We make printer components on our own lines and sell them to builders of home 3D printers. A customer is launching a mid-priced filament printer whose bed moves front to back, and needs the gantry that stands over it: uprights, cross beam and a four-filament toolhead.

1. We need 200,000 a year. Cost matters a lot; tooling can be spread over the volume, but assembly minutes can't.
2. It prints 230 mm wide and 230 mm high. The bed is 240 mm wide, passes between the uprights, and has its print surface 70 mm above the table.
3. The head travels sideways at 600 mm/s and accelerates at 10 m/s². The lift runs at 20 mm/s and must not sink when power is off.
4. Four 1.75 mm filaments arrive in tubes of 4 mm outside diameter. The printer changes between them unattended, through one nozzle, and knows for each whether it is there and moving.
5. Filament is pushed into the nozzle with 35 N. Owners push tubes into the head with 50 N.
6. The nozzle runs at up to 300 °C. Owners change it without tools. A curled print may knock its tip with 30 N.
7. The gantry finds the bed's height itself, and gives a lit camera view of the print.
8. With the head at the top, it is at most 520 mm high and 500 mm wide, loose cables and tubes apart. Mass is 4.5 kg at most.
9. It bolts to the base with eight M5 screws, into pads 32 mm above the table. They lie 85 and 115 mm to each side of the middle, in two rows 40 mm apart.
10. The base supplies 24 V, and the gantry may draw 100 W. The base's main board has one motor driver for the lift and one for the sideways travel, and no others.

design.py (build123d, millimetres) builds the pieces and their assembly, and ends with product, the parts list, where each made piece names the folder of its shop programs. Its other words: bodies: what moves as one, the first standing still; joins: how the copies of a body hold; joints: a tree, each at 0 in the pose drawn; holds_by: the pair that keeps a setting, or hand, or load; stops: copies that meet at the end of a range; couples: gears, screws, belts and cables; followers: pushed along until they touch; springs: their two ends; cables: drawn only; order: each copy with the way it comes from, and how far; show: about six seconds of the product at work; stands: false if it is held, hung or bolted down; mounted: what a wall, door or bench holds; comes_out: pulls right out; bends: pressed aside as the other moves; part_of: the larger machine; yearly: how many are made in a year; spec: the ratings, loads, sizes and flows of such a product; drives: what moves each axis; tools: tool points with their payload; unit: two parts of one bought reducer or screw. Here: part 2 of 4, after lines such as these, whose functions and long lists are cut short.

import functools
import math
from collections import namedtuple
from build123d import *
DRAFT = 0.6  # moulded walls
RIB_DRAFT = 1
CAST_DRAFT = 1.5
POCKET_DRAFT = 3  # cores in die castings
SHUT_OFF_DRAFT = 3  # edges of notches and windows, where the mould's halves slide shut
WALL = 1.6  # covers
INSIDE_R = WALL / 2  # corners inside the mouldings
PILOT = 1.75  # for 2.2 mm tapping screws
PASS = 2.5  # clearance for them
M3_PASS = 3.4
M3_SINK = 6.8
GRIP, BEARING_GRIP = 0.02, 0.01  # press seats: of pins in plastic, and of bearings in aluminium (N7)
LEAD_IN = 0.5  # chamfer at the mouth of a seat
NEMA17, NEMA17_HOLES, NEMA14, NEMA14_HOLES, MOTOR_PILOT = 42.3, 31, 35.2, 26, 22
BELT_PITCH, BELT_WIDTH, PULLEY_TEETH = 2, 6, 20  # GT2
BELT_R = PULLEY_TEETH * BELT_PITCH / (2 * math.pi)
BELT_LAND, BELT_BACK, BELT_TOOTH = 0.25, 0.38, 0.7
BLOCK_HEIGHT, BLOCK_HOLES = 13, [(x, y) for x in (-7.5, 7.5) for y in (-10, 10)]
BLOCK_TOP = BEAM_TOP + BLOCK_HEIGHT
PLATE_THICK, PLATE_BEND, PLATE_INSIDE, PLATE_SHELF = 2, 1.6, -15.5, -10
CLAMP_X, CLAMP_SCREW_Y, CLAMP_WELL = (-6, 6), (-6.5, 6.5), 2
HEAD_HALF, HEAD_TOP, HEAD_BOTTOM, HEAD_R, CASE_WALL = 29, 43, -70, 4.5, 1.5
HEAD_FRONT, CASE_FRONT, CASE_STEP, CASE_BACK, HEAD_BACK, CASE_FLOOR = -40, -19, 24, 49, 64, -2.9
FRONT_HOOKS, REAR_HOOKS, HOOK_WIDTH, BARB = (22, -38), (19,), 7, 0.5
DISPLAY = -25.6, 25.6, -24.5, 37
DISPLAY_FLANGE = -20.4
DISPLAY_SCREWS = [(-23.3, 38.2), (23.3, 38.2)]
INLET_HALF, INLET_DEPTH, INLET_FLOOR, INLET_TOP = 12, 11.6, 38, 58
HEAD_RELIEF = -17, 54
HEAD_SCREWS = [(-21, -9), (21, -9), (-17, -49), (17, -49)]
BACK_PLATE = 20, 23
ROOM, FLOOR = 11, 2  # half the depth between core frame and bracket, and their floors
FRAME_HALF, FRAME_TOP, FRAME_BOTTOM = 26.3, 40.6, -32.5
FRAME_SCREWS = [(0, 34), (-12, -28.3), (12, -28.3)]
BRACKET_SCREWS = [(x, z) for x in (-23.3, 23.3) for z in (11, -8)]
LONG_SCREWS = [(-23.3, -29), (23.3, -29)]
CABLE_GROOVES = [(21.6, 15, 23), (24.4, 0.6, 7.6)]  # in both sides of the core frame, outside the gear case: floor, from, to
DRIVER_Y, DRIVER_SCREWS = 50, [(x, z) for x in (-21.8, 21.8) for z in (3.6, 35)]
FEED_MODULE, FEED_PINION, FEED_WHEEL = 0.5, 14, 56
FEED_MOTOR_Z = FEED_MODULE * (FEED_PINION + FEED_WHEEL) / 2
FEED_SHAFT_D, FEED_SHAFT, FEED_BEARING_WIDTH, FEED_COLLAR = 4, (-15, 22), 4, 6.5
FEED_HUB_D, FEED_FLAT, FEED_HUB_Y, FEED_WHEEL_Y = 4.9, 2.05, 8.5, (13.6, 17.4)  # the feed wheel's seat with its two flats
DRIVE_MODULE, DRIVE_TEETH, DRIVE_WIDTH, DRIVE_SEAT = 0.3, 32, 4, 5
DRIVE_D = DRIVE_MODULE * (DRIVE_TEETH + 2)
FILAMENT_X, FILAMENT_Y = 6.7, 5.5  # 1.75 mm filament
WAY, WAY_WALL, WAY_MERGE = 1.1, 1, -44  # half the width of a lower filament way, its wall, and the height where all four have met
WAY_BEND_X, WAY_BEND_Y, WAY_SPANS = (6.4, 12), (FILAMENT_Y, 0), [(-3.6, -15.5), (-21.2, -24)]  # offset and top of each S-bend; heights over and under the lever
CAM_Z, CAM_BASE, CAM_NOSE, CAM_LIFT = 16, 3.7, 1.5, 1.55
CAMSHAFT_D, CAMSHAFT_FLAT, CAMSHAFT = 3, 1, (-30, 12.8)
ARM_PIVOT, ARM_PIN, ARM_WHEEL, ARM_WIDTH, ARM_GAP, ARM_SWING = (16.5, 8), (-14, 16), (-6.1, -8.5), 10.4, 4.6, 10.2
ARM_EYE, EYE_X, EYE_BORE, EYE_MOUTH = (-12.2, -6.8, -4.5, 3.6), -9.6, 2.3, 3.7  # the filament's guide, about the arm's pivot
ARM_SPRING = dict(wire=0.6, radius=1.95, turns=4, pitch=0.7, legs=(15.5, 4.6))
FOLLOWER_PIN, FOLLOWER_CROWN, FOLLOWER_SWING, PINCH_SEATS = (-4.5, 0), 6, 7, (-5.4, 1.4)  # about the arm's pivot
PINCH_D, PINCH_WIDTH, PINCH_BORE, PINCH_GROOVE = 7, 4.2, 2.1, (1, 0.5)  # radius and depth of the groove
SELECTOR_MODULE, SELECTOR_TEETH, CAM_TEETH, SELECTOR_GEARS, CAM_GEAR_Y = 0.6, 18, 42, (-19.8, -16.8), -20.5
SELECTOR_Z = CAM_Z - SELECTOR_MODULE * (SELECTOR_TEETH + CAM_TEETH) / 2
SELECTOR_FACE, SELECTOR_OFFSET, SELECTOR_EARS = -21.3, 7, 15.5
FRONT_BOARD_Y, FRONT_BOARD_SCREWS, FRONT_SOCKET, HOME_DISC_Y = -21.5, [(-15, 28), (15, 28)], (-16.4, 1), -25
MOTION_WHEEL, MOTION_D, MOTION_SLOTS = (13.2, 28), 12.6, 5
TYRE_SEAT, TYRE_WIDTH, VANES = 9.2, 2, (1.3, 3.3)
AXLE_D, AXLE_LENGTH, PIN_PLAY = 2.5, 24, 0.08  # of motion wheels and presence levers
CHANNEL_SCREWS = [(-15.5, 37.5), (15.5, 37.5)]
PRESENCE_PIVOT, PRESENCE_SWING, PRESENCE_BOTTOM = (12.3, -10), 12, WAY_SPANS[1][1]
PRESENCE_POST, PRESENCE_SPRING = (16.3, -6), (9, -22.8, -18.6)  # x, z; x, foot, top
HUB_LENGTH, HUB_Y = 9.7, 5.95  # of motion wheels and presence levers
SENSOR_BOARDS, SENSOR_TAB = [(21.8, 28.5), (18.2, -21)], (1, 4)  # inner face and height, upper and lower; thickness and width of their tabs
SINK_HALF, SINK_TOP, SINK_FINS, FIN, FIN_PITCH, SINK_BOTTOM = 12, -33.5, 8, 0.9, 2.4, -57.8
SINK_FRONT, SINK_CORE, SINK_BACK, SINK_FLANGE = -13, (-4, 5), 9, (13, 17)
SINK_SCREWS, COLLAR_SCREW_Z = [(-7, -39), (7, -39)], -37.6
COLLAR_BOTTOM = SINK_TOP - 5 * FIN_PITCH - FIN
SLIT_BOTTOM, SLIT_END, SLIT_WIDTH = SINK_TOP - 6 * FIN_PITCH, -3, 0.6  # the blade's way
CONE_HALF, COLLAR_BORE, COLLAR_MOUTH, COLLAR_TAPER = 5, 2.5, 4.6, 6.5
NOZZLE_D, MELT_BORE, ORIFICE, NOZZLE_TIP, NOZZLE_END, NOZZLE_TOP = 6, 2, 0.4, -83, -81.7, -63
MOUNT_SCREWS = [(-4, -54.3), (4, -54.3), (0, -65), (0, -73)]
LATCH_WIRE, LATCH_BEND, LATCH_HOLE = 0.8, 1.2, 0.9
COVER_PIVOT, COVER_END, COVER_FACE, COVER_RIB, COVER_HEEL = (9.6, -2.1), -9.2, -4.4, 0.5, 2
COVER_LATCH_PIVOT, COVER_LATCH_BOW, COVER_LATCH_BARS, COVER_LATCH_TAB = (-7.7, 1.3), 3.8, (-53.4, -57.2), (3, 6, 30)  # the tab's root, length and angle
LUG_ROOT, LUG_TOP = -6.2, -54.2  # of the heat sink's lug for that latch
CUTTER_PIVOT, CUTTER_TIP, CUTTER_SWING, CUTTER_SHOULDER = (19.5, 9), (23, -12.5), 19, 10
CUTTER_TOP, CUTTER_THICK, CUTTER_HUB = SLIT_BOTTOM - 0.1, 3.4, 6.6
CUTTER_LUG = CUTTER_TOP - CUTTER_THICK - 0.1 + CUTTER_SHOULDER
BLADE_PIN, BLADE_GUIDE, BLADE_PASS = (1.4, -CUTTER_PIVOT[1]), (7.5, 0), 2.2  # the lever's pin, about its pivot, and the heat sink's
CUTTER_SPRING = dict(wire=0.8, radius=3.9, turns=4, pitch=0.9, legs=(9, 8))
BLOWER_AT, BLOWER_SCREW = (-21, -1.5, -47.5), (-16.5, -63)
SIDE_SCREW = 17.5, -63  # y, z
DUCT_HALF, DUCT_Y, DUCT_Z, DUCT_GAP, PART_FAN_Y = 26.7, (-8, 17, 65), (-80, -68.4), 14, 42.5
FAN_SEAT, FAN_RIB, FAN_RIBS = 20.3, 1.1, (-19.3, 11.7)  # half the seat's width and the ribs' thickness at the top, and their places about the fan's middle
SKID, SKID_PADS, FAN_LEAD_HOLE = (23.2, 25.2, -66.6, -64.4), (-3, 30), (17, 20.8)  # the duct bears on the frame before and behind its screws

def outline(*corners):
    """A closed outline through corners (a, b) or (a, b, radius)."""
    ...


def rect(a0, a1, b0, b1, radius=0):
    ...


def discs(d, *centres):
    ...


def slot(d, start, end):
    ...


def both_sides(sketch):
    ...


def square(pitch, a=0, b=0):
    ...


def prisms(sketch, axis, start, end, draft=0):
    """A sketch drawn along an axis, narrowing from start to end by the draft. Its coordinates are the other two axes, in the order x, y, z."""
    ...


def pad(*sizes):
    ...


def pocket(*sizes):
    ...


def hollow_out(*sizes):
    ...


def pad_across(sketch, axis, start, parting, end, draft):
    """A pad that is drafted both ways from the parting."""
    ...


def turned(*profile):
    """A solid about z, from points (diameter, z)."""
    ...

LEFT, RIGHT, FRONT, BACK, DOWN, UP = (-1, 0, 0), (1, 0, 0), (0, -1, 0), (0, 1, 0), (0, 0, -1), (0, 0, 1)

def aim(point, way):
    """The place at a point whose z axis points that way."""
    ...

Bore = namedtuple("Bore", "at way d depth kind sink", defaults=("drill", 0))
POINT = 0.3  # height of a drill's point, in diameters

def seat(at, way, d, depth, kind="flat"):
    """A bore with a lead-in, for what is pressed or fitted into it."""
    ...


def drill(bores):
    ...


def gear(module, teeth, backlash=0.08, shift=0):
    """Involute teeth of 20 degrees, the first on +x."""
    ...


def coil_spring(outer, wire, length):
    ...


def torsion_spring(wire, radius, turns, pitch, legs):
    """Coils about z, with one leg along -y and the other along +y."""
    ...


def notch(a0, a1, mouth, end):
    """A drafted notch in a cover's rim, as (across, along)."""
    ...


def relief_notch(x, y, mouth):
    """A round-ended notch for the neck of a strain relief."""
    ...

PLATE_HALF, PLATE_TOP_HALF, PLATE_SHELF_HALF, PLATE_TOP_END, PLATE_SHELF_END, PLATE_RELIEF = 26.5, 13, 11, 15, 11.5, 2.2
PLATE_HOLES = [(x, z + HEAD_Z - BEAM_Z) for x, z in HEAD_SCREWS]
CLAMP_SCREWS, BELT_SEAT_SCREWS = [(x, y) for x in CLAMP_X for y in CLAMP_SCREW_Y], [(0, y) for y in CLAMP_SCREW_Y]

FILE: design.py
def plate_face():
    """Right half of the carriage plate's upright, from its lower bend to its upper one."""
    low, high = PLATE_SHELF + PLATE_BEND, BLOCK_TOP - PLATE_BEND
    (_, upper), (_, lower) = PLATE_HOLES[1], PLATE_HOLES[3]
    return [(PLATE_SHELF_HALF, low), (PLATE_SHELF_HALF, low + 1.5, 1), (PLATE_SHELF_HALF + PLATE_RELIEF, low + 1.5, 1), (PLATE_SHELF_HALF + PLATE_RELIEF, lower - 5.5, 1.5), (22.5, lower - 5.5, 3), (PLATE_HALF, -5, 5),
            (PLATE_HALF, upper + 5.5, 3), (PLATE_TOP_HALF + PLATE_RELIEF, upper + 5.5, 1.5), (PLATE_TOP_HALF + PLATE_RELIEF, high - 1.5, 1), (PLATE_TOP_HALF, high - 1.5, 1), (PLATE_TOP_HALF, high)]


def make_carriage_plate():
    # the top flange ends short of the upper screws, whose holes would lie in its bend
    inside, outside, bend, half = PLATE_INSIDE, PLATE_INSIDE - PLATE_THICK, PLATE_BEND, plate_face()
    with BuildPart() as plate:
        pad(outline(*half, *((-corner[0], *corner[1:]) for corner in half[::-1])), "y", outside, inside)
        for z, way, width, end in ((BLOCK_TOP, 1, PLATE_TOP_HALF, PLATE_TOP_END), (PLATE_SHELF, -1, PLATE_SHELF_HALF, PLATE_SHELF_END)):
            centre = (inside + bend, z - way * bend)
            pad((discs(2 * (bend + PLATE_THICK), centre) - discs(2 * bend, centre)) & rect(outside, centre[0], centre[1], z + way * PLATE_THICK), "x", -width, width)
            pad(outline((-width, centre[0]), (width, centre[0]), (width, end, 2), (-width, end, 2)), "z", z, z + way * PLATE_THICK)
        pocket(discs(M3_PASS, *PLATE_HOLES), "y", outside, inside)
        pocket(discs(M3_PASS, *BLOCK_HOLES), "z", BLOCK_TOP, BLOCK_TOP + PLATE_THICK)
        pocket(discs(PASS, *BELT_SEAT_SCREWS), "z", PLATE_SHELF, PLATE_SHELF - PLATE_THICK)
    return plate.part


BELT_UNDER, BELT_OVER = -BELT_R - BELT_BACK, -BELT_R + BELT_LAND


CLAMP_HALF, CLAMP_BAR, CLAMP_EAR, CLAMP_REACH, SEAT_BOSS = 5, 4, 2.8, 9.4, -2.4  # half sizes of a clamp, and the top of the seat's bosses


def make_belt_seat():
    """The belt's two ends are clamped on it at the bench, between guide ribs; two screws from below then fix it to the carriage."""
    rib, boss = BELT_WIDTH / 2 + 0.25, CLAMP_X[1] - CLAMP_EAR - 0.15
    with BuildPart() as block:
        pad(rect(-PLATE_SHELF_HALF, PLATE_SHELF_HALF, -CLAMP_REACH, CLAMP_REACH, 2), "z", PLATE_SHELF, BELT_UNDER, RIB_DRAFT)
        for side in (-1, 1):
            pad(rect(0.5 - PLATE_SHELF_HALF, PLATE_SHELF_HALF - 0.5, side * rib, side * (rib + 0.9)), "z", BELT_UNDER, BELT_OVER + BELT_TOOTH - 0.3)
            # the bosses also locate the clamps
            pad(rect(-boss, boss, side * (CLAMP_BAR + 0.15), side * (CLAMP_REACH - 0.3), 1), "z", BELT_UNDER, SEAT_BOSS, RIB_DRAFT)
        pocket(discs(PASS, *CLAMP_SCREWS), "z", BELT_UNDER, PLATE_SHELF)
        pocket(discs(4.5, *CLAMP_SCREWS), "z", PLATE_SHELF, PLATE_SHELF + CLAMP_WELL, RIB_DRAFT)
        pocket(discs(PILOT, *BELT_SEAT_SCREWS), "z", PLATE_SHELF, SEAT_BOSS, DRAFT)
    return block.part


def make_belt_clamp():
    """Its teeth are those of the GT2 belt."""
    screws, face, teeth = [(0, y) for y in CLAMP_SCREW_Y], BELT_OVER + BELT_TOOTH, BELT_WIDTH / 2 + 0.05
    with BuildPart() as clamp:
        pad([rect(-CLAMP_HALF, CLAMP_HALF, -CLAMP_BAR, CLAMP_BAR, 0.5), rect(-CLAMP_EAR, CLAMP_EAR, -CLAMP_REACH, CLAMP_REACH, 2)], "z", face, face + 2.5, RIB_DRAFT)
        pad([rect(k * BELT_PITCH - 0.45, k * BELT_PITCH + 0.45, -teeth, teeth) for k in range(-2, 3)], "z", face, BELT_OVER, 10)
        pad(discs(4.8, *screws), "z", face + 2.5, 1.5, RIB_DRAFT)
        pocket(discs(PILOT, *screws), "z", face, 1.5, DRAFT)
    return clamp.part


# Toolhead: covers

def head_outline(wall, bottom=HEAD_BOTTOM, corner=HEAD_R):
    half, r = HEAD_HALF - wall, HEAD_R - wall
    low = max(corner - wall, 0)
    return outline((-half, bottom + wall, low), (half, bottom + wall, low), (half, HEAD_TOP - wall, r), (-half, HEAD_TOP - wall, r))


def case_lean(y):
    """How far the case's walls have drawn in at y."""
    return (y - CASE_FRONT) * math.tan(math.radians(DRAFT))


def hook(half, rim, way, root, z):
    """A snap hook inside each side wall of a cover; it reaches into a window of the case."""
    inner, face = half - CASE_WALL - 1.35, half - CASE_WALL - 0.15
    heights = z - HOOK_WIDTH / 2, z + HOOK_WIDTH / 2
    pad(both_sides(rect(inner - 0.2, half - 1, heights[0] - 0.25, heights[1] + 0.25)), "y", root, rim, DRAFT)
    pad(both_sides(outline((inner, rim), (face, rim), (face, rim + way * 3), (face + BARB + 0.15, rim + way * 3), (face + BARB + 0.15, rim + way * 3.6), (face - 0.2, rim + way * 5.4), (inner + 0.1, rim + way * 5.4))), "z", *heights)


UPPER_VENTS = [((y, z), (y + 9, z)) for y in (22, 35) for z in (4, 9, 28, 33)] + [((22, z), (37, z)) for z in (15.5, 21.5)]
LOWER_VENTS = [((-9, z), (7, z)) for z in (-38.5, -32.5)]
CUTTER_SLOT = CUTTER_TOP - 4.4, CUTTER_TOP + 1, CASE_FRONT, CUTTER_PIVOT[1] + 0.4  # open to the rim, so that the case need not be pried over the lever


ROOF_NOTCH, ROOF_SLOT = notch(-INLET_HALF - 0.2, INLET_HALF + 0.2, CASE_FRONT, INLET_DEPTH + 0.2), (2.4, (-15, 27), (-15, 40))
TONGUE_SLOT = 2, (-1.5, -16.5), (1.5, -16.5)


def case_windows(side):
    """Vents, screw hole, cutter slot and the windows for the covers' hooks."""
    catches = [rect(y0, y1, z - HOOK_WIDTH / 2 - 0.2, z + HOOK_WIDTH / 2 + 0.2)
               for y0, y1, heights in ((CASE_FRONT + 2.9, CASE_FRONT + 5.8, FRONT_HOOKS), (CASE_BACK - 5.8, CASE_BACK - 2.9, REAR_HOOKS)) for z in heights]
    right = [*(slot(3.4, *ends) for ends in LOWER_VENTS), rect(*CUTTER_SLOT[2:], *CUTTER_SLOT[:2])]
    left = [*(slot(2.6, *ends) for ends in UPPER_VENTS), discs(20, BLOWER_AT[1:])]
    return [*catches, discs(PASS, SIDE_SCREW), *(right if side > 0 else left)]


def at_side_screw(side):
    return aim((side * (HEAD_HALF - case_lean(SIDE_SCREW[0])), *SIDE_SCREW), (side, 0, 0))


def side_screw_sink(side):
    return at_side_screw(side) * turned((0, -1.1), (2.2, -1.1), (4.4, 0), (4.4, 2), (0, 2))


def make_main_case():
    """Slides on from behind; the feed motor's bay reaches back over the rail."""
    with BuildPart() as case:
        pad(head_outline(0, HEAD_BOTTOM, 0), "y", CASE_FRONT, CASE_STEP, DRAFT)
        pad(head_outline(0, CASE_FLOOR, 2), "y", CASE_FRONT, CASE_BACK, DRAFT)
        pocket(head_outline(CASE_WALL, HEAD_BOTTOM - 5, 0), "y", CASE_FRONT, CASE_STEP, DRAFT)
        pocket(head_outline(CASE_WALL, CASE_FLOOR, 2.4), "y", CASE_FRONT, CASE_BACK, DRAFT)
        pocket([outline(*ROOF_NOTCH), slot(*ROOF_SLOT)], "z", HEAD_TOP, HEAD_TOP - 2.4)
        for side in (-1, 1):
            pocket(case_windows(side), "x", side * HEAD_HALF, side * (HEAD_HALF - 2.5))
            add(side_screw_sink(side), mode=Mode.SUBTRACT)
    return case.part


def make_front_cover():
    left, right, bottom, top = DISPLAY
    with BuildPart() as cover:
        pad(head_outline(0), "y", CASE_FRONT, HEAD_FRONT, DRAFT)
        fillet(cover.faces().sort_by(Axis.Y)[0].edges(), 2.4)
        hollow_out(head_outline(CASE_WALL), "y", CASE_FRONT, HEAD_FRONT + CASE_WALL, DRAFT)
        for z in FRONT_HOOKS:
            hook(HEAD_HALF, CASE_FRONT, 1, HEAD_FRONT + CASE_WALL, z)
        pocket(rect(left + 0.1, right - 0.1, bottom + 0.1, top - 0.1, 5.9), "y", HEAD_FRONT, HEAD_FRONT + CASE_WALL)
        # a tongue closes the case's notch in front of the inlet
        pad(rect(-13.5, 13.5, HEAD_TOP - CASE_WALL, HEAD_TOP), "y", CASE_FRONT, -INLET_DEPTH - 0.2, DRAFT)
        pocket(slot(*TONGUE_SLOT), "z", HEAD_TOP, HEAD_TOP - 2)
        # another closes the front end of the cutter's slot
        pad(rect(HEAD_HALF - CASE_WALL, HEAD_HALF, CUTTER_SLOT[0] + 0.15, CUTTER_SLOT[1] - 0.15), "y", CASE_FRONT, CASE_FRONT + 6, DRAFT)
    return cover.part


def make_rear_cover():
    lean = case_lean(CASE_BACK)
    with BuildPart() as cover:
        pad(head_outline(lean, CASE_FLOOR, HEAD_R - 1), "y", CASE_BACK, HEAD_BACK, DRAFT)
        fillet(cover.faces().sort_by(Axis.Y)[-1].edges(), 2)
        hollow_out(head_outline(lean + CASE_WALL, CASE_FLOOR, HEAD_R - 1), "y", CASE_BACK, HEAD_BACK - CASE_WALL, DRAFT)
        for z in REAR_HOOKS:
            hook(HEAD_HALF - lean, CASE_BACK, -1, HEAD_BACK - CASE_WALL, z)
        pocket(relief_notch(*HEAD_RELIEF, CASE_BACK), "z", HEAD_TOP, HEAD_TOP - 2.6)
    return cover.part


def make_display_cover():
    left, right, bottom, top = DISPLAY
    screws = DISPLAY_SCREWS + LONG_SCREWS
    with BuildPart() as cover:
        pad(rect(*DISPLAY, 6), "y", DISPLAY_FLANGE, HEAD_FRONT, RIB_DRAFT)
        fillet(cover.faces().sort_by(Axis.Y)[0].edges(), 1)
        pad(both_sides(outline((17, top - 3), (right, top - 8), (right + 0.6, FRAME_TOP, 2.6), (17, FRAME_TOP, 1))), "y", DISPLAY_FLANGE, DISPLAY_FLANGE - WALL, RIB_DRAFT)
        pad(both_sides(outline((18.5, FRAME_BOTTOM, 2), (right + 1.2, FRAME_BOTTOM, 2), (right + 1.2, bottom + 2, 1), (right, bottom + 7), (18.5, bottom + 2))), "y", DISPLAY_FLANGE, DISPLAY_FLANGE - WALL, RIB_DRAFT)
        # rims round the heads of the lower screws
        pad([discs(6.6, at) - discs(4.6, at) for at in LONG_SCREWS], "y", DISPLAY_FLANGE - WALL, DISPLAY_FLANGE - 2 * WALL)
        hollow_out(rect(left + CASE_WALL, right - CASE_WALL, bottom + CASE_WALL, top - CASE_WALL, 4.5), "y", DISPLAY_FLANGE, HEAD_FRONT + CASE_WALL, RIB_DRAFT)
        pocket(discs(PASS, *screws), "y", DISPLAY_FLANGE, DISPLAY_FLANGE - WALL)
    return cover.part


def duct_plan(wall, ribs=()):
    (front, fork, back), side = DUCT_Y, DUCT_HALF - wall
    rib = lambda y: [(side, y - FAN_RIB / 2, 1.1), (FAN_SEAT - 1, y - FAN_RIB / 2), (FAN_SEAT - 1, y + FAN_RIB / 2), (side, y + FAN_RIB / 2, 1.1)]
    half = [(DUCT_GAP + wall, fork + wall, 1.5 + wall), (DUCT_GAP + wall, front + wall, 2.5 - wall), (side, front + wall, 9 - wall), *(corner for y in ribs for corner in rib(PART_FAN_Y + y)), (side, back - wall, 6 - wall)]
    return outline(*half, *((-x, *rest) for x, *rest in half[::-1]))


DUCT_WALL = 1.4
DUCT_EAR = DUCT_HALF - DUCT_WALL, round(HEAD_HALF - CASE_WALL - case_lean(CASE_STEP), 2), SIDE_SCREW[0] - 3.5, SIDE_SCREW[0] + 3.5


def duct_outlets():
    return prisms(both_sides(rect(DUCT_GAP - 1, DUCT_GAP + DUCT_WALL + 2.2, -4.5, 5.5)), "z", DUCT_Z[0], DUCT_Z[0] + 4, SHUT_OFF_DRAFT)


def make_fan_housing():
    """Holds the part fan under the beam, and leads its air to both sides of the nozzle."""
    bottom, top = DUCT_Z
    with BuildPart() as duct:
        pad(duct_plan(0), "z", top, bottom, RIB_DRAFT)
        hollow_out(duct_plan(DUCT_WALL, FAN_RIBS), "z", top, bottom + DUCT_WALL, RIB_DRAFT)
        pad(both_sides(rect(*DUCT_EAR)), "z", top, SIDE_SCREW[1] + 3, DRAFT)
        add(duct_outlets(), mode=Mode.SUBTRACT)
        pocket(discs(PASS, SIDE_SCREW), "x", -HEAD_HALF, HEAD_HALF)
        # the ribs' tips and two stops locate the fan
        pocket(rect(-FAN_SEAT, FAN_SEAT, PART_FAN_Y + FAN_RIBS[0] - 3, PART_FAN_Y + FAN_RIBS[1] + 3), "z", top, bottom + DUCT_WALL, RIB_DRAFT)
        pad(both_sides(rect(15, 19, PART_FAN_Y - 21.4, PART_FAN_Y - 20.1)), "z", bottom + DUCT_WALL, bottom + 4.3, RIB_DRAFT)
    return duct.part


def make_fan_lid():
    top = DUCT_Z[1]
    with BuildPart() as lid:
        pad(duct_plan(0), "z", top, top + DUCT_WALL)
        pocket(both_sides(rect(DUCT_EAR[0] - 0.15, DUCT_HALF + 1, DUCT_EAR[2] - 0.15, DUCT_EAR[3] + 0.15)), "z", top, top + DUCT_WALL)
        pad(discs(32.6, (0, PART_FAN_Y + 2)), "z", top + DUCT_WALL, top + 6, RIB_DRAFT)
        fillet(lid.edges().filter_by(GeomType.CIRCLE).sort_by(SortBy.RADIUS)[-1], INSIDE_R)
        pocket(discs(30, (0, PART_FAN_Y + 2)), "z", top + 6, top, RIB_DRAFT)
        pocket(discs(3, FAN_LEAD_HOLE), "z", top, top + DUCT_WALL)
        for y in SKID_PADS:
            pad(both_sides(rect(SKID[0], SKID[1], y - 1, y + 1, 0.5)), "z", top + DUCT_WALL, SKID[2] + abs(y - ROOM) * math.tan(math.radians(DRAFT)))
    return lid.part


# Toolhead: structure

FEED_MOTOR_SCREWS = square(NEMA14_HOLES, 0, FEED_MOTOR_Z)
BOSS_Y = SINK_FLANGE[1]


@functools.cache
def back_plate_casting():
    front, back = BACK_PLATE
    half = [(21.2, -53.5, 2), (24.3, -44, 3), (24.3, -2.5, 2), (18.2, 0, 2), (18.2, 32, 2), (11.5, 35, 2), (6, 38.3, 3)]
    x, y = CUTTER_PIVOT
    with BuildPart() as plate:
        pad(outline(*half, *((-u, w, r) for u, w, r in half[::-1])), "y", back, front, CAST_DRAFT)
        pad(discs(13.5), "y", front, back - 5, CAST_DRAFT)
        pad(discs(6.4, *HEAD_SCREWS), "y", front, BOSS_Y, CAST_DRAFT)
        pad(discs(7.4, *SINK_SCREWS), "y", front, BOSS_Y, CAST_DRAFT)
        pad(discs(6.4, *FRAME_SCREWS), "y", front, ROOM + FLOOR, CAST_DRAFT)
        pad(rect(x - 3.4, x + 3.4, CUTTER_LUG - 0.6, CUTTER_LUG + 5.8, 1.2), "y", front, y - 3.6, RIB_DRAFT)
        pocket(discs(MOTOR_PILOT + 0.3, (0, FEED_MOTOR_Z)), "y", front, back, 2)
        pocket(discs(MOTOR_PILOT + 0.3, (0, FEED_MOTOR_Z)), "y", front, back - 5)
        pocket(discs(8.2), "y", back - 5, back - 1, POCKET_DRAFT)
        pocket(discs(6.6), "y", back - 1, back, POCKET_DRAFT)
        pocket(rect(-11, 11, -22, -12, 3), "y", front, back, POCKET_DRAFT)
    return plate.part


BACK_SEATS = [seat((0, BACK_PLATE[1] - 5, 0), BACK, 9 - BEARING_GRIP, 4), Bore((*CUTTER_PIVOT, CUTTER_LUG - 1), UP, 11, 1, "flat")]
BACK_BORES = [*(Bore((x, BACK_PLATE[1], z), FRONT, 3, 7, "tap") for x, z in HEAD_SCREWS),
              *(Bore((x, ROOM + FLOOR, z), BACK, 3, 7.5, "tap") for x, z in FRAME_SCREWS),
              *(Bore((x, BACK_PLATE[1], z), FRONT, M3_PASS, 6.2, "drill", M3_SINK) for x, z in SINK_SCREWS),
              *(Bore((x, BACK_PLATE[0], z), BACK, M3_PASS, 3.2, "drill", M3_SINK) for x, z in FEED_MOTOR_SCREWS),
              Bore((*CUTTER_PIVOT, CUTTER_LUG), UP, 3, 6.8, "tap")]


def make_back_plate():
    with BuildPart() as plate:
        add(back_plate_casting())
        drill(BACK_SEATS + BACK_BORES)
    return plate.part


ARM_PINS = [(side * ARM_PIVOT[0], ARM_PIVOT[1]) for side in (-1, 1)]
PRESENCE_POSTS = [(side * PRESENCE_POST[0], PRESENCE_POST[1]) for side in (-1, 1)]


def s_bend(offset, top, z):
    """How far a filament is from the nozzle's axis at height z, on two equal arcs."""
    length = top - WAY_MERGE
    radius = (length ** 2 + offset ** 2) / (4 * offset)
    sag = lambda run: radius - math.sqrt(radius ** 2 - run ** 2)
    return offset - sag(top - z) if top - z < length / 2 else sag(z - WAY_MERGE)


def way_centre(z):
    return s_bend(*WAY_BEND_X, z), s_bend(*WAY_BEND_Y, z)


def along_bend(bend, near, far, top, bottom):
    """A band that follows an S-bend, between two distances from the filament."""
    turn = (bend[1] + WAY_MERGE) / 2
    heights = [top, *([turn] if top > turn > bottom else []), bottom]
    point = lambda shift, z: (s_bend(*bend, z) + shift, z)
    with BuildSketch() as band:
        with BuildLine():
            for shift in (near, far):
                for high, low in zip(heights, heights[1:]):
                    ThreePointArc(point(shift, high), point(shift, (high + low) / 2), point(shift, low))
            for z in (top, bottom):
                Line(point(near, z), point(far, z))
        make_face()
    return band.sketch


def beyond_way(side, shift):
    """All that lies further from the middle plane than the filaments of one side do, by more than the shift."""
    band = along_bend(WAY_BEND_Y, shift, shift + ROOM, 0, PRESENCE_BOTTOM - 1)
    return prisms(band if side > 0 else band.mirror(Plane.YZ), "x", -ROOM, ROOM)[0]


def flared(sketches, side, end):
    """Holes in a floor, each with a lead-in."""
    pocket(sketches, "y", side * ROOM, side * end)
    pocket([offset(sketch, LEAD_IN, kind=Kind.INTERSECTION, mode=Mode.PRIVATE) for sketch in sketches], "y", side * ROOM, side * (ROOM + LEAD_IN), 40)


def floor_seats(side):
    """What core frame and bracket both locate. The frame grips the arms' pins and the boards' tabs, so that they stand true when the bracket goes on."""
    play, pin_end, (thick, wide) = -GRIP if side > 0 else PIN_PLAY, ARM_PIN[1] if side > 0 else 0.15 - ARM_PIN[0], SENSOR_TAB
    pad(discs(5.4, *ARM_PINS), "y", side * (ROOM + FLOOR), side * (pin_end + 1.15), RIB_DRAFT)
    flared([discs(3 + play, *ARM_PINS)], side, pin_end)
    flared(both_sides(discs(AXLE_D + PIN_PLAY, MOTION_WHEEL, PRESENCE_PIVOT)), side, AXLE_LENGTH / 2 + 0.15)
    tabs = [tab for x, z in SENSOR_BOARDS for tab in both_sides(rect(x - play, x + thick + play, z - wide / 2 - play, z + wide / 2 + play))]
    flared([discs(CAMSHAFT_D + 0.15, (0, CAM_Z)), discs(2.1, *PRESENCE_POSTS), *tabs], side, ROOM + FLOOR)


def floor_ribs(side):
    """They close the lower filament ways and the cradles of the levers' springs."""
    face, (spring_x, ledge, _) = side * ROOM, PRESENCE_SPRING
    for top, bottom in WAY_SPANS:
        lid = side * (way_centre(top)[1] + WAY)
        mouth = prisms(outline((lid + side * 0.6, top), (lid - side * 0.8, top - 2.4), (lid - side * 0.8, top)), "x", -ROOM, ROOM)[0]
        add([(rib & beyond_way(side, WAY)) - mouth for rib in prisms(both_sides(along_bend(WAY_BEND_X, 0.1 - WAY, WAY - 0.1, top, bottom)), "y", face, side * 3, DRAFT)])
    pad(both_sides(rect(spring_x - 1.1, spring_x + 1.1, ledge + 0.25, ledge + CRADLE)), "y", face, side * (HUB_Y + 1.35), DRAFT)


def cable_grooves(wall=0):
    return [groove for x, low, high in CABLE_GROOVES for groove in both_sides(rect(x - wall, FRAME_HALF + (-0.8 if wall else 1), low - wall, high + wall, 0.6))]


def make_core_frame():
    face, back, rim = ROOM, ROOM + FLOOR, BACK_PLATE[1] - 0.4
    half, posts, (screw_y, screw_z) = FRAME_HALF, BRACKET_SCREWS + LONG_SCREWS, SIDE_SCREW
    rail = screw_z + 5
    with BuildPart() as frame:
        # gear case, running on down in two rails
        pad(outline((-half, rail), (half, rail), (half, FRAME_TOP, 3), (-half, FRAME_TOP, 3)), "y", face, rim, DRAFT)
        hollow_out(outline((1.6 - half, rail - 1), (half - 1.6, rail - 1), (half - 1.6, FRAME_TOP - 1.6, 1.4), (1.6 - half, FRAME_TOP - 1.6, 1.4)), "y", rim, back, DRAFT)
        pocket(outline((-13.2, rail - 1), (23.5, rail - 1), (23.5, FRAME_BOTTOM, 1), (-13.2, FRAME_BOTTOM, 1)), "y", face, back)
        pad(both_sides(rect(19, DUCT_EAR[0] - 0.5, screw_z - 2.2, screw_z + 2.2, 0.8)), "y", back, screw_y + 3, DRAFT)
        pad(both_sides(rect(23.5, DUCT_EAR[0], screw_z - 2.4, rail + 1)), "y", face, screw_y + 3, DRAFT)
        pad(rect(-22, -13.2, screw_z - 2.6, rail + 1, 1), "y", face, back)
        for side in (-1, 1):
            pocket(discs(PILOT, SIDE_SCREW), "x", side * DUCT_EAR[0], side * 18.5, DRAFT)
        # posts for bracket and driver board
        pad(discs(5.4, *posts), "y", face, -ROOM, DRAFT)
        pocket(discs(PILOT, *posts), "y", -ROOM, 8.5 - ROOM, DRAFT)
        pocket(discs(2.4, *posts), "y", back + INSIDE_R, 0, DRAFT)
        pad(discs(5.2, *DRIVER_SCREWS), "y", back, DRIVER_Y, DRAFT)
        pad([rect(x, math.copysign(half - 0.8, x), z - 2.4, z + 2.4) for x, z in DRIVER_SCREWS], "y", back, rim, DRAFT)
        pocket(discs(PILOT, *DRIVER_SCREWS), "y", DRIVER_Y, DRIVER_Y - 7, DRAFT)
        pocket(discs(2.8, *DRIVER_SCREWS), "y", face, rim + 8, DRAFT)
        # bosses and openings
        pad(discs(4.6, *CHANNEL_SCREWS, BLOWER_SCREW), "y", back, BACK_PLATE[0] - 0.3, RIB_DRAFT)
        pocket(discs(PILOT, *CHANNEL_SCREWS, BLOWER_SCREW), "y", face, BACK_PLATE[0] - 1.3, DRAFT)
        floor_seats(1)
        floor_ribs(1)
        pocket(discs(M3_PASS, *FRAME_SCREWS), "y", face, back)
        pocket(discs(DRIVE_D + 0.8), "y", face, back)
        # the leads are laid in from the side, and the gear case's wall steps in round them
        pad(cable_grooves(1.4), "y", back, rim, DRAFT)
        pocket(cable_grooves(), "y", rim, face, DRAFT)
        pad_across(both_sides(rect(*SKID)), "y", SKID_PADS[0] - 2, face, SKID_PADS[1] + 2, DRAFT)
        # the cutter's spring bears on this rib, and the blower lies under the other
        pad(rect(CUTTER_PIVOT[0] + CUTTER_SPRING["radius"] + CUTTER_SPRING["wire"] / 2 - 0.05, half - 1, CUTTER_TOP, CUTTER_LUG), "y", face, BACK_PLATE[0] - 0.5, DRAFT)
        pad(rect(-25.5, -16.5, BLOWER_AT[2] + 12.5, BLOWER_AT[2] + 13.9), "y", face, 5, DRAFT)
    return frame.part


SELECTOR_CAN_Z = SELECTOR_Z - SELECTOR_OFFSET
SELECTOR_SCREWS = [(side * SELECTOR_EARS, SELECTOR_CAN_Z) for side in (-1, 1)]


def make_selector_bracket():
    face, front, half = -ROOM, -ROOM - FLOOR, FRAME_HALF
    with BuildPart() as bracket:
        pad(rect(-half, half, FRAME_BOTTOM, FRAME_TOP, 3), "y", face, front, RIB_DRAFT)
        pad(discs(12.4), "y", front, face - 5, RIB_DRAFT)
        pad([rect(-19, 19, z, z + 1.4) for z in (FRAME_TOP - 1.8, FRAME_BOTTOM + 0.4)], "y", front, front - 3, RIB_DRAFT)
        for points, height in ((DISPLAY_SCREWS, DISPLAY_FLANGE), (SELECTOR_SCREWS, SELECTOR_FACE), (FRONT_BOARD_SCREWS, FRONT_BOARD_Y)):
            pad(discs(4.5, *points), "y", front, height, RIB_DRAFT)
            pocket(discs(PILOT, *points), "y", height, front - 0.5, DRAFT)
        pad(discs(5.2, *LONG_SCREWS), "y", front, DISPLAY_FLANGE, RIB_DRAFT)
        pocket(discs(PASS + 0.2, *LONG_SCREWS, *BRACKET_SCREWS), "y", DISPLAY_FLANGE, face, DRAFT)
        add(aim((0, face, 0), FRONT) * turned((0, 0), (9.4, 0), (8.98, 1.1), (8.98, 4), (6.5, 4), (6.5, 5), (0, 5)), mode=Mode.SUBTRACT)
        floor_seats(-1)
        floor_ribs(-1)
        pocket(cable_grooves()[:2], "y", face, front)
    return bracket.part


# Toolhead

RIB_END, WEB, CRADLE = ROOM - 0.1, 1, 1.8
CHANNEL = 1.2  # half the width of a filament's way
INLETS = [(x * FILAMENT_X, y * FILAMENT_Y) for x in (-1, 1) for y in (-1, 1)]
COLLET_D, COLLET_DEPTH, CHANNEL_BOTTOM = 6.5, 7, 21.7


def axle_seats(at):
    """The axles are pressed into the web, from the front."""
    pocket(both_sides(discs(AXLE_D - GRIP, at)), "y", -WEB, WEB)
    pocket(both_sides(discs(AXLE_D + 0.6, at)), "y", -WEB, 0.3 - WEB, 40)


def make_upper_channel():
    """Four tube sockets over four bores, each with a window for its motion wheel."""
    inner, outer, bottom = FILAMENT_X - CHANNEL, FILAMENT_X + CHANNEL, CHANNEL_BOTTOM
    with BuildPart() as channel:
        pad_across(rect(-INLET_HALF, INLET_HALF, FRAME_TOP + 0.3, INLET_TOP, 0.8), "y", -INLET_DEPTH, 0, INLET_DEPTH, DRAFT)
        pad_across(rect(-INLET_HALF, INLET_HALF, INLET_FLOOR, FRAME_TOP + 1), "y", -RIB_END, 0, RIB_END, DRAFT)
        pad(rect(-18.2, 18.2, bottom, FRAME_TOP - 0.3, 2), "y", -WEB, WEB)
        pad_across(both_sides(rect(inner - 1.3, outer + 1.3, bottom, INLET_FLOOR + 0.5)), "y", -FILAMENT_Y - 2.5, 0, FILAMENT_Y + 2.5, DRAFT)
        for side in (-1, 1):
            pocket(both_sides(discs(MOTION_D + 0.8, MOTION_WHEEL)), "y", side * RIB_END, side * WEB, DRAFT)
        pad(discs(5.2, *CHANNEL_SCREWS), "y", WEB, ROOM, DRAFT)
        pocket(discs(PASS + 0.15, *CHANNEL_SCREWS), "y", ROOM, -WEB, DRAFT)
        axle_seats(MOTION_WHEEL)
        # the sockets, and the hollows between them
        pocket(discs(COLLET_D + 0.06, *INLETS), "z", INLET_TOP, INLET_TOP - COLLET_DEPTH, DRAFT)
        pocket(discs(5.9, *INLETS), "z", INLET_TOP - COLLET_DEPTH, INLET_FLOOR + 4, DRAFT)
        pocket(discs(4.3, *INLETS), "z", INLET_FLOOR + 4, INLET_FLOOR + 2, DRAFT)
        pocket(discs(3.2, *INLETS), "z", INLET_FLOOR + 2, INLET_FLOOR + 0.4, 15)
        pocket(discs(2 * CHANNEL, *INLETS), "z", INLET_FLOOR + 2, bottom)
        pocket(rect(-2.2, 2.2, -9.2, 9.2, 1) + rect(1.6 - INLET_HALF, INLET_HALF - 1.6, -1.1, 1.1), "z", INLET_TOP, INLET_FLOOR + 2, DRAFT)
        pocket(slot(1.6, (-2.5, INLET_TOP - 5), (2.5, INLET_TOP - 5)), "y", -INLET_DEPTH, 1.2 - INLET_DEPTH)
    return channel.part


TYRE_EDGE = FILAMENT_Y - HUB_Y + TYRE_WIDTH / 2


def make_motion_wheel():
    """The filament sinks 0.7 into its tyre and turns it; a sensor counts the five slots."""
    end, rim = HUB_LENGTH / 2, MOTION_D - 1.2
    with BuildPart() as wheel:
        pad_across(discs(AXLE_D + 2.3), "z", -end, TYRE_EDGE, end, DRAFT)
        pad(discs(TYRE_SEAT), "z", TYRE_EDGE, TYRE_EDGE - TYRE_WIDTH)
        pad(discs(rim), "z", TYRE_EDGE, VANES[1])
        with BuildSketch(Plane.XY.offset(VANES[0])):
            with PolarLocations(rim / 2, MOTION_SLOTS):
                Rectangle(5.5, 2.6)
        extrude(amount=VANES[1] - VANES[0], mode=Mode.SUBTRACT)
        pocket(discs(AXLE_D + 0.2), "z", -end, end)
    return wheel.part

def make_presence_module():
    """Leads the four filaments together in closed ways, which bend them by 1.2 % at most; each way has a window for its presence lever."""
    (top, _), (_, bottom) = WAY_SPANS
    spring_x, ledge, _ = PRESENCE_SPRING
    edge = [(15, bottom), (15, -13), (17, -11), (17, -5.6), (7.5, -5.6), (6.5, top)]
    with BuildPart() as module:
        pad(outline(*edge, *((-x, z) for x, z in edge[::-1])), "y", -WEB, WEB)
        pad_across(both_sides(along_bend(WAY_BEND_X, -WAY - WAY_WALL, -WAY, top, bottom)), "y", -7, 0, 7, DRAFT)
        for high, low in WAY_SPANS:
            pad_across(both_sides(along_bend(WAY_BEND_X, -WAY - WAY_WALL / 2, WAY + WAY_WALL, high, low)), "y", -7, 0, 7, DRAFT)
            pad_across(both_sides(along_bend(WAY_BEND_X, WAY + WAY_WALL / 2, WAY + 1.4 * WAY_WALL, high, high - 1.8)), "y", -7, 0, 7, DRAFT)
        for side in (-1, 1):
            add(beyond_way(side, WAY), mode=Mode.SUBTRACT)
            add([way & beyond_way(side, -WAY) for way in prisms(both_sides(along_bend(WAY_BEND_X, -WAY, WAY, top, bottom)), "y", 0, side * ROOM)], mode=Mode.SUBTRACT)
            # outer wall and floor flare where a filament's tip comes in
            for high, _ in WAY_SPANS:
                x, y = way_centre(high)
                pocket(both_sides(rect(x - WAY + 0.1, x + WAY + 0.45, side * (y - WAY - 0.45), side * ROOM)), "z", high, high - 1.8, 20)
        pocket(discs(DRIVE_D + 0.8), "y", -ROOM, ROOM)
        # ledges with a cradle for each lever's spring
        pad_across(both_sides(outline((spring_x - 2.6, bottom), (spring_x + 2.6, bottom), (spring_x + 2.6, ledge + CRADLE), (spring_x + 1.3, ledge + CRADLE), (spring_x + 1.3, ledge + 0.05), (spring_x - 1.3, ledge + 0.05),
                                      (spring_x - 1.3, ledge + CRADLE), (spring_x - 2.6, ledge + CRADLE))), "y", -8.5, 0, 8.5, DRAFT)
        pad_across(both_sides(rect(spring_x - 2.6, spring_x + 2.6, bottom, ledge + CRADLE)), "y", 1.35 - HUB_Y, 0, HUB_Y - 1.35, DRAFT)
        # posts: they locate the module, and the arms' springs bear on them
        pad_across(discs(3.7, *PRESENCE_POSTS), "y", -RIB_END, 0, RIB_END, DRAFT)
        pad(discs(2, *PRESENCE_POSTS), "y", -ROOM - 1.8, ROOM + 1.8)
        axle_seats(PRESENCE_PIVOT)
    return module.part


def make_presence_lever():
    """Drawn about its pivot. Its toe spans the whole way and rests on the inner wall; a filament lifts it, and halves the gap between its tail and the sensor."""
    x, z = PRESENCE_PIVOT
    under, end = PRESENCE_SPRING[2] - z, HUB_LENGTH / 2
    toe = way_centre(under + z + 0.6)[0] - WAY + 0.02 - x
    with BuildPart() as lever:
        pad_across(discs(AXLE_D + 2.3), "y", -end, 0, end, DRAFT)
        pad_across(outline((-1.4, 0), (-1.4, -5, 1), (-5.6, -5), (toe, under + 0.6), (toe, under), (-0.4, under), (-0.4, under - 4.2), (1.6, under - 4.2), (1.6, 0)), "y", 0.2 - end, 0, end - 0.2, DRAFT)
        pocket(discs(AXLE_D + 0.2), "y", -end, end)
    return lever.part


PRESENCE_COIL = 2.4, 0.2, round(PRESENCE_SPRING[2] - PRESENCE_SPRING[1], 1)


def make_presence_spring():
    return coil_spring(*PRESENCE_COIL)


PINCH_Z = CAM_Z - ARM_PIVOT[1]
PINCH_COIL = 4.2, 0.7, round(PINCH_SEATS[1] - PINCH_SEATS[0], 1)
PINCH_FLOOR = PINCH_Z - PINCH_COIL[0] / 2 - 0.1


def arm_gap():
    """The room between the arm's cheeks, for wheel, follower and return spring."""
    (_, outer, bottom, top), web, low = ARM_EYE, ARM_SPRING["radius"] - ARM_SPRING["wire"] / 2, -25
    roof, half = ARM_SPRING["legs"][1] + 0.3, lambda z: ARM_GAP / 2 + (top - z) * math.tan(math.radians(DRAFT))
    side_view = outline((-14, low), (-14, bottom), (outer - 0.1, bottom), (outer, top), (-0.6, top), (-0.6, 2.8), (web, 2.8), (web, roof), (5, roof), (5, low))
    return prisms(side_view, "y", -ARM_WIDTH, ARM_WIDTH)[0] & prisms(outline((-half(low), low), (half(low), low), (half(roof), roof), (-half(roof), roof)), "x", -14, 5)[0]


def arm_hollows():
    """The eye with its funnel, and the cradle of the pinch spring."""
    bottom, top = ARM_EYE[2:]
    eye = Pos(EYE_X, 0, 0) * turned((0, bottom), (EYE_BORE, bottom), (EYE_BORE, bottom + 2), (EYE_MOUTH, top), (EYE_MOUTH, 13), (0, 13))
    return [eye, *prisms(rect(PINCH_SEATS[1] - 2, PINCH_SEATS[1] + 0.05, -ARM_GAP / 2, ARM_GAP / 2), "z", 13, PINCH_FLOOR, DRAFT)]


def make_cam_arm():
    """Drawn about its pivot. Its eye guides the filament into the nip, and lifts a parked one off the drive gear."""
    (inner, _, bottom, top), (wheel_x, wheel_z), half, seat_x = ARM_EYE, ARM_WHEEL, ARM_WIDTH / 2, PINCH_SEATS[1]
    eye = (inner + 0.5, top), (inner, top - 1), (inner, bottom + 1), (inner + 0.6, bottom)
    leg = (wheel_x - 2.4, bottom), (wheel_x - 2.4, wheel_z - 2.4, 2.2), (wheel_x + 1.9, wheel_z - 2.4, 2), (3, -1.5, 2)
    post = (3, PINCH_Z + 3, 0.5), (seat_x - 1, PINCH_Z + 3, 0.4), (seat_x - 1, PINCH_FLOOR), (-0.6, PINCH_FLOOR), (-0.6, top)
    with BuildPart() as arm:
        pad_across(outline(*eye, *leg, *post), "y", -half, 0, half, DRAFT)
        add([arm_gap(), *arm_hollows()], mode=Mode.SUBTRACT)
        pocket(discs(3.15), "y", -half, half)
        pocket(discs(2 - GRIP, ARM_WHEEL, FOLLOWER_PIN), "y", -half, half)
    return arm.part


FOLLOWER_FORK = -8.3, 1.6  # its root, and half its opening for the filament


def follower_fork():
    root, half = FOLLOWER_FORK
    lean = 15 * math.tan(math.radians(DRAFT))
    return prisms(outline((root, -half), (root, half), (root - 15, half + lean), (root - 15, -half - lean)), "z", 2, 13)


def make_cam_follower():
    """Drawn about the arm's pivot. The pinch spring holds it against the arm's eye with 22 N; on a filament it gives 0.6 mm, and the wheel pinches with 26 N."""
    (_, stop, _, top), (pin_x, _), seat_x, half = ARM_EYE, FOLLOWER_PIN, PINCH_SEATS[0], ARM_WIDTH / 2
    nose, stem = CAM_BASE - ARM_PIVOT[0], ARM_GAP / 2 - 0.15
    head = outline((nose - 1, PINCH_Z - 3), (FOLLOWER_FORK[0] - 1, PINCH_Z - 3), (FOLLOWER_FORK[0], top + 0.4), (seat_x, top + 0.4), (seat_x, PINCH_Z + 3), (nose - 1, PINCH_Z + 3))
    with BuildPart() as follower:
        pad_across(head & discs(2 * FOLLOWER_CROWN, (nose + FOLLOWER_CROWN, PINCH_Z)), "y", -half, 0, half, DRAFT)
        pad(discs(4.1, FOLLOWER_PIN) + outline((pin_x - 2, 0), (pin_x + 1.8, 0), (pin_x + 1.2, PINCH_FLOOR, 1), (stop, PINCH_FLOOR), (stop, top - 1)), "y", -stem, stem)
        pad(discs(PINCH_COIL[0] - 2 * PINCH_COIL[1] - 0.2, (0, PINCH_Z)), "x", seat_x - 0.5, seat_x + 4, 2)
        add(follower_fork(), mode=Mode.SUBTRACT)
        pocket(discs(PINCH_BORE, FOLLOWER_PIN), "y", -stem, stem)
    return follower.part


def make_pinch_spring():
    return coil_spring(*PINCH_COIL)


def make_arm_spring():
    return torsion_spring(**ARM_SPRING)


def make_pinch_wheel():
    """Its groove keeps the filament in the middle of the drive gear."""
    radius, depth = PINCH_GROOVE
    with BuildPart() as wheel:
        Cylinder(PINCH_D / 2, PINCH_WIDTH)
        chamfer(wheel.edges().filter_by(GeomType.CIRCLE), 0.3)
        Torus(PINCH_D / 2 - depth + radius, radius, mode=Mode.SUBTRACT)
        Hole(PINCH_BORE / 2)
    return wheel.part


def d_bore(tight=0.04):
    return discs(CAMSHAFT_D - tight) & rect(-2, 2, -2, CAMSHAFT_FLAT - tight / 2)


def make_cam():
    """Two lobes a quarter turn apart; each serves the left and the right arm of its plane."""
    lobe = discs(2 * CAM_BASE) + discs(2 * CAM_NOSE, (CAM_BASE + CAM_LIFT - CAM_NOSE, 0))
    with BuildPart() as cam:
        for angle, side in ((45, 1), (135, -1)):
            pad(lobe.rotate(Axis.Z, angle), "y", 0, side * (ROOM - 0.2), DRAFT)
            pocket(d_bore(), "y", 0, side * ROOM)
            pocket(discs(CAMSHAFT_D + 0.3), "y", side * ROOM, side * 6, DRAFT)
    return cam.part


def shaft_profile(d, start, end, edge=0.3):
    return [(0, start), (d - 2 * edge, start), (d, start + edge), (d, end - edge), (d - 2 * edge, end), (0, end)]


CAMSHAFT_LENGTH = CAMSHAFT[1] - CAMSHAFT[0]


def make_camshaft():
    with BuildPart() as shaft:
        add(turned(*shaft_profile(CAMSHAFT_D, 0, CAMSHAFT_LENGTH)))
        pocket(rect(-2, 2, CAMSHAFT_FLAT, 2), "z", 0, CAMSHAFT_LENGTH)
    return shaft.part


FEED_SHAFT_LENGTH, FEED_FLAT_LENGTH = FEED_SHAFT[1] - FEED_SHAFT[0], FEED_SHAFT[1] - FEED_HUB_Y


def feed_shaft_half(end):
    """Its steps, from one end to the collar between the drive gears: (diameter, distance from the front end)."""
    way, collar = math.copysign(1, end), FILAMENT_Y - DRIVE_WIDTH / 2
    journal, gear_end = abs(end) - FEED_BEARING_WIDTH, collar + DRIVE_WIDTH
    steps = [(FEED_SHAFT_D - 0.6, abs(end)), (FEED_SHAFT_D, abs(end) - 0.3), (FEED_SHAFT_D, journal), (FEED_HUB_D, journal), (FEED_HUB_D, gear_end + 0.5),
             (DRIVE_SEAT, gear_end + 0.2), (DRIVE_SEAT, collar), (FEED_COLLAR, collar)]
    return [(d, way * y - FEED_SHAFT[0]) for d, y in steps]


def make_feed_shaft():
    """Each bearing and drive gear is pressed against a shoulder; the feed wheel drives it by two flats, and seats against their ends."""
    front, back = (feed_shaft_half(end) for end in FEED_SHAFT)
    with BuildPart() as shaft:
        add(turned((0, 0), *front, *back[::-1], (0, FEED_SHAFT_LENGTH)))
        pocket([rect(-3, 3, side * FEED_FLAT, side * 3) for side in (-1, 1)], "z", FEED_SHAFT_LENGTH, FEED_SHAFT_LENGTH - FEED_FLAT_LENGTH)
    return shaft.part


DRIVE_BORE, DRIVE_MOUTH = DRIVE_SEAT - 0.02, DRIVE_SEAT + 0.7


def make_drive_gear():
    edge = (DRIVE_MOUTH - DRIVE_BORE) / 2
    with BuildPart() as wheel:
        pad(gear(DRIVE_MODULE, DRIVE_TEETH, 0), "z", 0, DRIVE_WIDTH)
        add(turned((0, 0), (DRIVE_MOUTH, 0), (DRIVE_BORE, edge), (DRIVE_BORE, DRIVE_WIDTH - edge), (DRIVE_MOUTH, DRIVE_WIDTH), (0, DRIVE_WIDTH)), mode=Mode.SUBTRACT)
    return wheel.part


def moulded_gear(module, teeth, width, bore, hub, phase):
    """A rim and a hub on a thin web."""
    rim = module * (teeth - 2.5) - 3
    with BuildPart() as wheel:
        pad(gear(module, teeth).rotate(Axis.Z, phase), "y", 0, width)
        if rim > hub + 3:
            pocket(discs(rim), "y", width, 1.8, 2)
            pad(discs(hub), "y", 1.8, width, 2)
        pocket(bore, "y", 0, width)
    return wheel.part


def make_feed_wheel():
    """Its long hub spreads the torque over both flats."""
    bore, hub = discs(FEED_HUB_D - 0.06) & rect(-3, 3, GRIP - FEED_FLAT, FEED_FLAT - GRIP), FEED_HUB_Y - FEED_WHEEL_Y[0]
    with BuildPart() as wheel:
        add(moulded_gear(FEED_MODULE, FEED_WHEEL, FEED_WHEEL_Y[1] - FEED_WHEEL_Y[0], bore, 9, 90 + 180 / FEED_WHEEL))
        pad(discs(9), "y", 0, hub, RIB_DRAFT)
        pocket(bore, "y", 0, hub)
        pocket(discs(FEED_HUB_D + 0.6), "y", hub, hub + 0.3, 40)
    return wheel.part


def make_selector_gear():
    return moulded_gear(SELECTOR_MODULE, SELECTOR_TEETH, SELECTOR_GEARS[1] - SELECTOR_GEARS[0], discs(4.96) & rect(-1.48, 1.48, -3, 3), 8.5, 90 + 180 / SELECTOR_TEETH)


def make_cam_gear():
    """Its hub reaches back to the bracket."""
    width, length = SELECTOR_GEARS[1] - CAM_GEAR_Y, -ROOM - FLOOR - 0.2 - CAM_GEAR_Y
    with BuildPart() as wheel:
        add(moulded_gear(SELECTOR_MODULE, CAM_TEETH, width, d_bore(), 7, 90))
        pad(discs(6), "y", width, length, RIB_DRAFT)
        pocket(d_bore(), "y", 0, length)
    return wheel.part


def make_home_disc():
    with BuildPart() as disc:
        pad(discs(19), "y", 0, -1.2)
        pad(discs(6), "y", -1.2, -3)
        pocket(rect(-10, -5, -1, 1), "y", 0, -1.2)
        pocket(d_bore(), "y", 0, -3)
    return disc.part


# Toolhead: hot end. Turned pieces stand on the nozzle's axis

CONE_TOP, COLLAR_TOP, COLLAR_D = PRESENCE_BOTTOM - 0.3, SINK_TOP + 2, NOZZLE_D - 0.04
FUNNEL = 2 * math.tan(math.radians(30))  # widening of a 60 degree funnel
NECK_D, SPIGOT_D, NECK_SEAT, TIP_SEAT, BREAK_FLANGE, BREAK_MOUTH = 2.7, 3, 3.5, 3, 7.4, 2.8
BREAK_TOP = SINK_TOP - (SINK_FINS - 1) * FIN_PITCH - FIN
FLANGE_FLOOR, NECK_END, TIP_TOP = BREAK_TOP - 1.5, NOZZLE_TOP - NECK_SEAT, NOZZLE_END + TIP_SEAT
BREAK_OUTSIDE = [(SPIGOT_D - 0.3, NECK_END), (SPIGOT_D + 0.02, NECK_END + 0.3), (SPIGOT_D + 0.02, NOZZLE_TOP + 0.5), (NECK_D, NOZZLE_TOP + 0.5), (NECK_D, SINK_BOTTOM),
                 (NOZZLE_D - 0.04, SINK_BOTTOM), (NOZZLE_D - 0.04, FLANGE_FLOOR), (BREAK_FLANGE, FLANGE_FLOOR), (BREAK_FLANGE, BREAK_TOP - 0.03)]
TIP_FLAT, NOZZLE_CHAMFER = 1, 0.9
TIP_D = TIP_FLAT + 2 * (NOZZLE_END - NOZZLE_TIP)
TIP_SPIGOT = [(SPIGOT_D - 0.3, TIP_TOP), (SPIGOT_D + 0.02, TIP_TOP - 0.3), (SPIGOT_D + 0.02, NOZZLE_END), (TIP_D, NOZZLE_END)]
MELT_FLOOR = NOZZLE_TIP + 0.9 + POINT * (MELT_BORE - ORIFICE)


def hollow(*profile):
    with BuildPart() as piece:
        add(turned(*profile))
    return piece.part


def cone_bore(side, depth):
    """Carries a lower way on, toward the collar."""
    top, low = (Vector(side * way_centre(z)[0], depth * way_centre(z)[1], z) for z in (CONE_TOP, COLLAR_TOP))
    way = (low - top).normalized()
    return Bore(tuple(top - way * 0.4), tuple(way), 2 * WAY + 0.1, (low - top).length + 0.8)


CONE_SEAT = Bore((0, 0, SINK_TOP), UP, NOZZLE_D, COLLAR_TOP - SINK_TOP, "flat", NOZZLE_D + 0.6)
CONE_THROAT = Bore((0, 0, SINK_TOP), UP, COLLAR_MOUTH, CONE_TOP - SINK_TOP - 2.1)  # takes out the feather edges where the ways meet
CONE_BORES = [cone_bore(side, depth) for side in (-1, 1) for depth in (-1, 1)]


def make_cone():
    """The four ways meet in it. It is pressed on the collar, and a rib of the heat sink keeps it square."""
    with BuildPart() as cone:
        pad(rect(-CONE_HALF, CONE_HALF, -CONE_HALF, CONE_HALF, 1), "z", SINK_TOP, CONE_TOP)
        drill([CONE_SEAT, CONE_THROAT, *CONE_BORES])
    return cone.part


COLLAR_OUTSIDE = [*shaft_profile(COLLAR_D, COLLAR_BOTTOM, SINK_TOP)[1:3], (COLLAR_D, SINK_TOP - 0.3), (NOZZLE_D + 0.03, SINK_TOP), *shaft_profile(NOZZLE_D + 0.03, SINK_TOP, COLLAR_TOP)[3:5]]


def make_collar():
    return hollow(*COLLAR_OUTSIDE, (COLLAR_MOUTH, COLLAR_TOP), (COLLAR_BORE, COLLAR_TOP - COLLAR_TAPER), (COLLAR_BORE, COLLAR_BOTTOM))


def make_heat_break():
    """Its thin neck keeps the heat back, and its flange hangs the nozzle in the heat sink against the filament's push."""
    top = BREAK_OUTSIDE[-1][1]
    return hollow(*BREAK_OUTSIDE, (BREAK_MOUTH, top), (MELT_BORE, top - (BREAK_MOUTH - MELT_BORE) / FUNNEL), (MELT_BORE, NECK_END))


def make_nozzle():
    """Copper carries the heat round the melt."""
    outside = [(NOZZLE_D - 2 * NOZZLE_CHAMFER, NOZZLE_END), (NOZZLE_D, NOZZLE_END + NOZZLE_CHAMFER), (NOZZLE_D, NOZZLE_TOP)]
    return hollow(*outside, (SPIGOT_D, NOZZLE_TOP), (SPIGOT_D, NECK_END), (MELT_BORE, NECK_END), (MELT_BORE, TIP_TOP), (SPIGOT_D, TIP_TOP), (SPIGOT_D, NOZZLE_END))


def make_nozzle_tip():
    return hollow(*TIP_SPIGOT, (TIP_FLAT, NOZZLE_TIP), (ORIFICE, NOZZLE_TIP), (ORIFICE, NOZZLE_TIP + 0.9), (MELT_BORE, MELT_FLOOR), (MELT_BORE, TIP_TOP))


FIN_GAPS = [(SINK_TOP - FIN - k * FIN_PITCH, SINK_TOP - (k + 1) * FIN_PITCH) for k in range(SINK_FINS - 1)]
FINS_BOTTOM = BREAK_TOP
FLANGE_REACH = BREAK_FLANGE / 2 + 0.2  # the slot that takes the heat break's flange


def sink_section():
    """The finned block hangs on a thin flexure, which carries the strain gauge."""
    (near, far), rib = SINK_FLANGE, CONE_HALF + 0.05
    return outline((SINK_FRONT, SINK_TOP, 0.4), (rib, SINK_TOP), (rib, SINK_TOP + 0.8, 0.4), (rib + 1.2, SINK_TOP + 0.8, 0.4), (rib + 1.2, SINK_TOP), (far, SINK_TOP, 0.5), (far, -43, 0.5), (near, -43, 0.5), (near, SINK_TOP - 2.4, 0.8), (SINK_BACK, SINK_TOP - 2.4, 0.8),
                   *(corner for high, low in FIN_GAPS[2:-1] for corner in ((SINK_BACK, high, 0.4), (SINK_CORE[1], high, 0.6), (SINK_CORE[1], low, 0.6), (SINK_BACK, low, 0.4))),
                   (SINK_BACK, SINK_BOTTOM, 0.4), (SINK_CORE[0], SINK_BOTTOM, 0.4), (SINK_CORE[0], FINS_BOTTOM), (SINK_FRONT, FINS_BOTTOM, 0.4))


SINK_SEATS = [Bore((0, 0, SINK_BOTTOM), UP, NOZZLE_D, FINS_BOTTOM - SINK_BOTTOM, "flat")]
GUIDE_LENGTH, COVER_PIN_LENGTH = 16, 10
SINK_BORES = [seat((0, 0, SINK_TOP), DOWN, NOZZLE_D, SINK_TOP - COLLAR_BOTTOM + 0.2, "ream"), Bore((0, 0, SINK_TOP), DOWN, COLLAR_BORE, SINK_TOP - FINS_BOTTOM + 0.5),
              Bore((-SINK_HALF, 0, COLLAR_SCREW_Z), RIGHT, 3, 10.3, "tap"), seat((*BLADE_GUIDE, SINK_TOP), DOWN, 2 - GRIP, GUIDE_LENGTH, "ream"),
              *(Bore((x, SINK_FLANGE[1], z), FRONT, 3, 4.8, "tap") for x, z in SINK_SCREWS),
              *(Bore((x, SINK_BACK, z), FRONT, 2, 4, "tap") for x, z in MOUNT_SCREWS[:2]),
              Bore((*COVER_PIVOT, FINS_BOTTOM), UP, 2, SLIT_BOTTOM - FINS_BOTTOM + 0.1), Bore((*COVER_LATCH_PIVOT, SINK_BOTTOM), UP, LATCH_HOLE, LUG_TOP - SINK_BOTTOM + 0.3)]
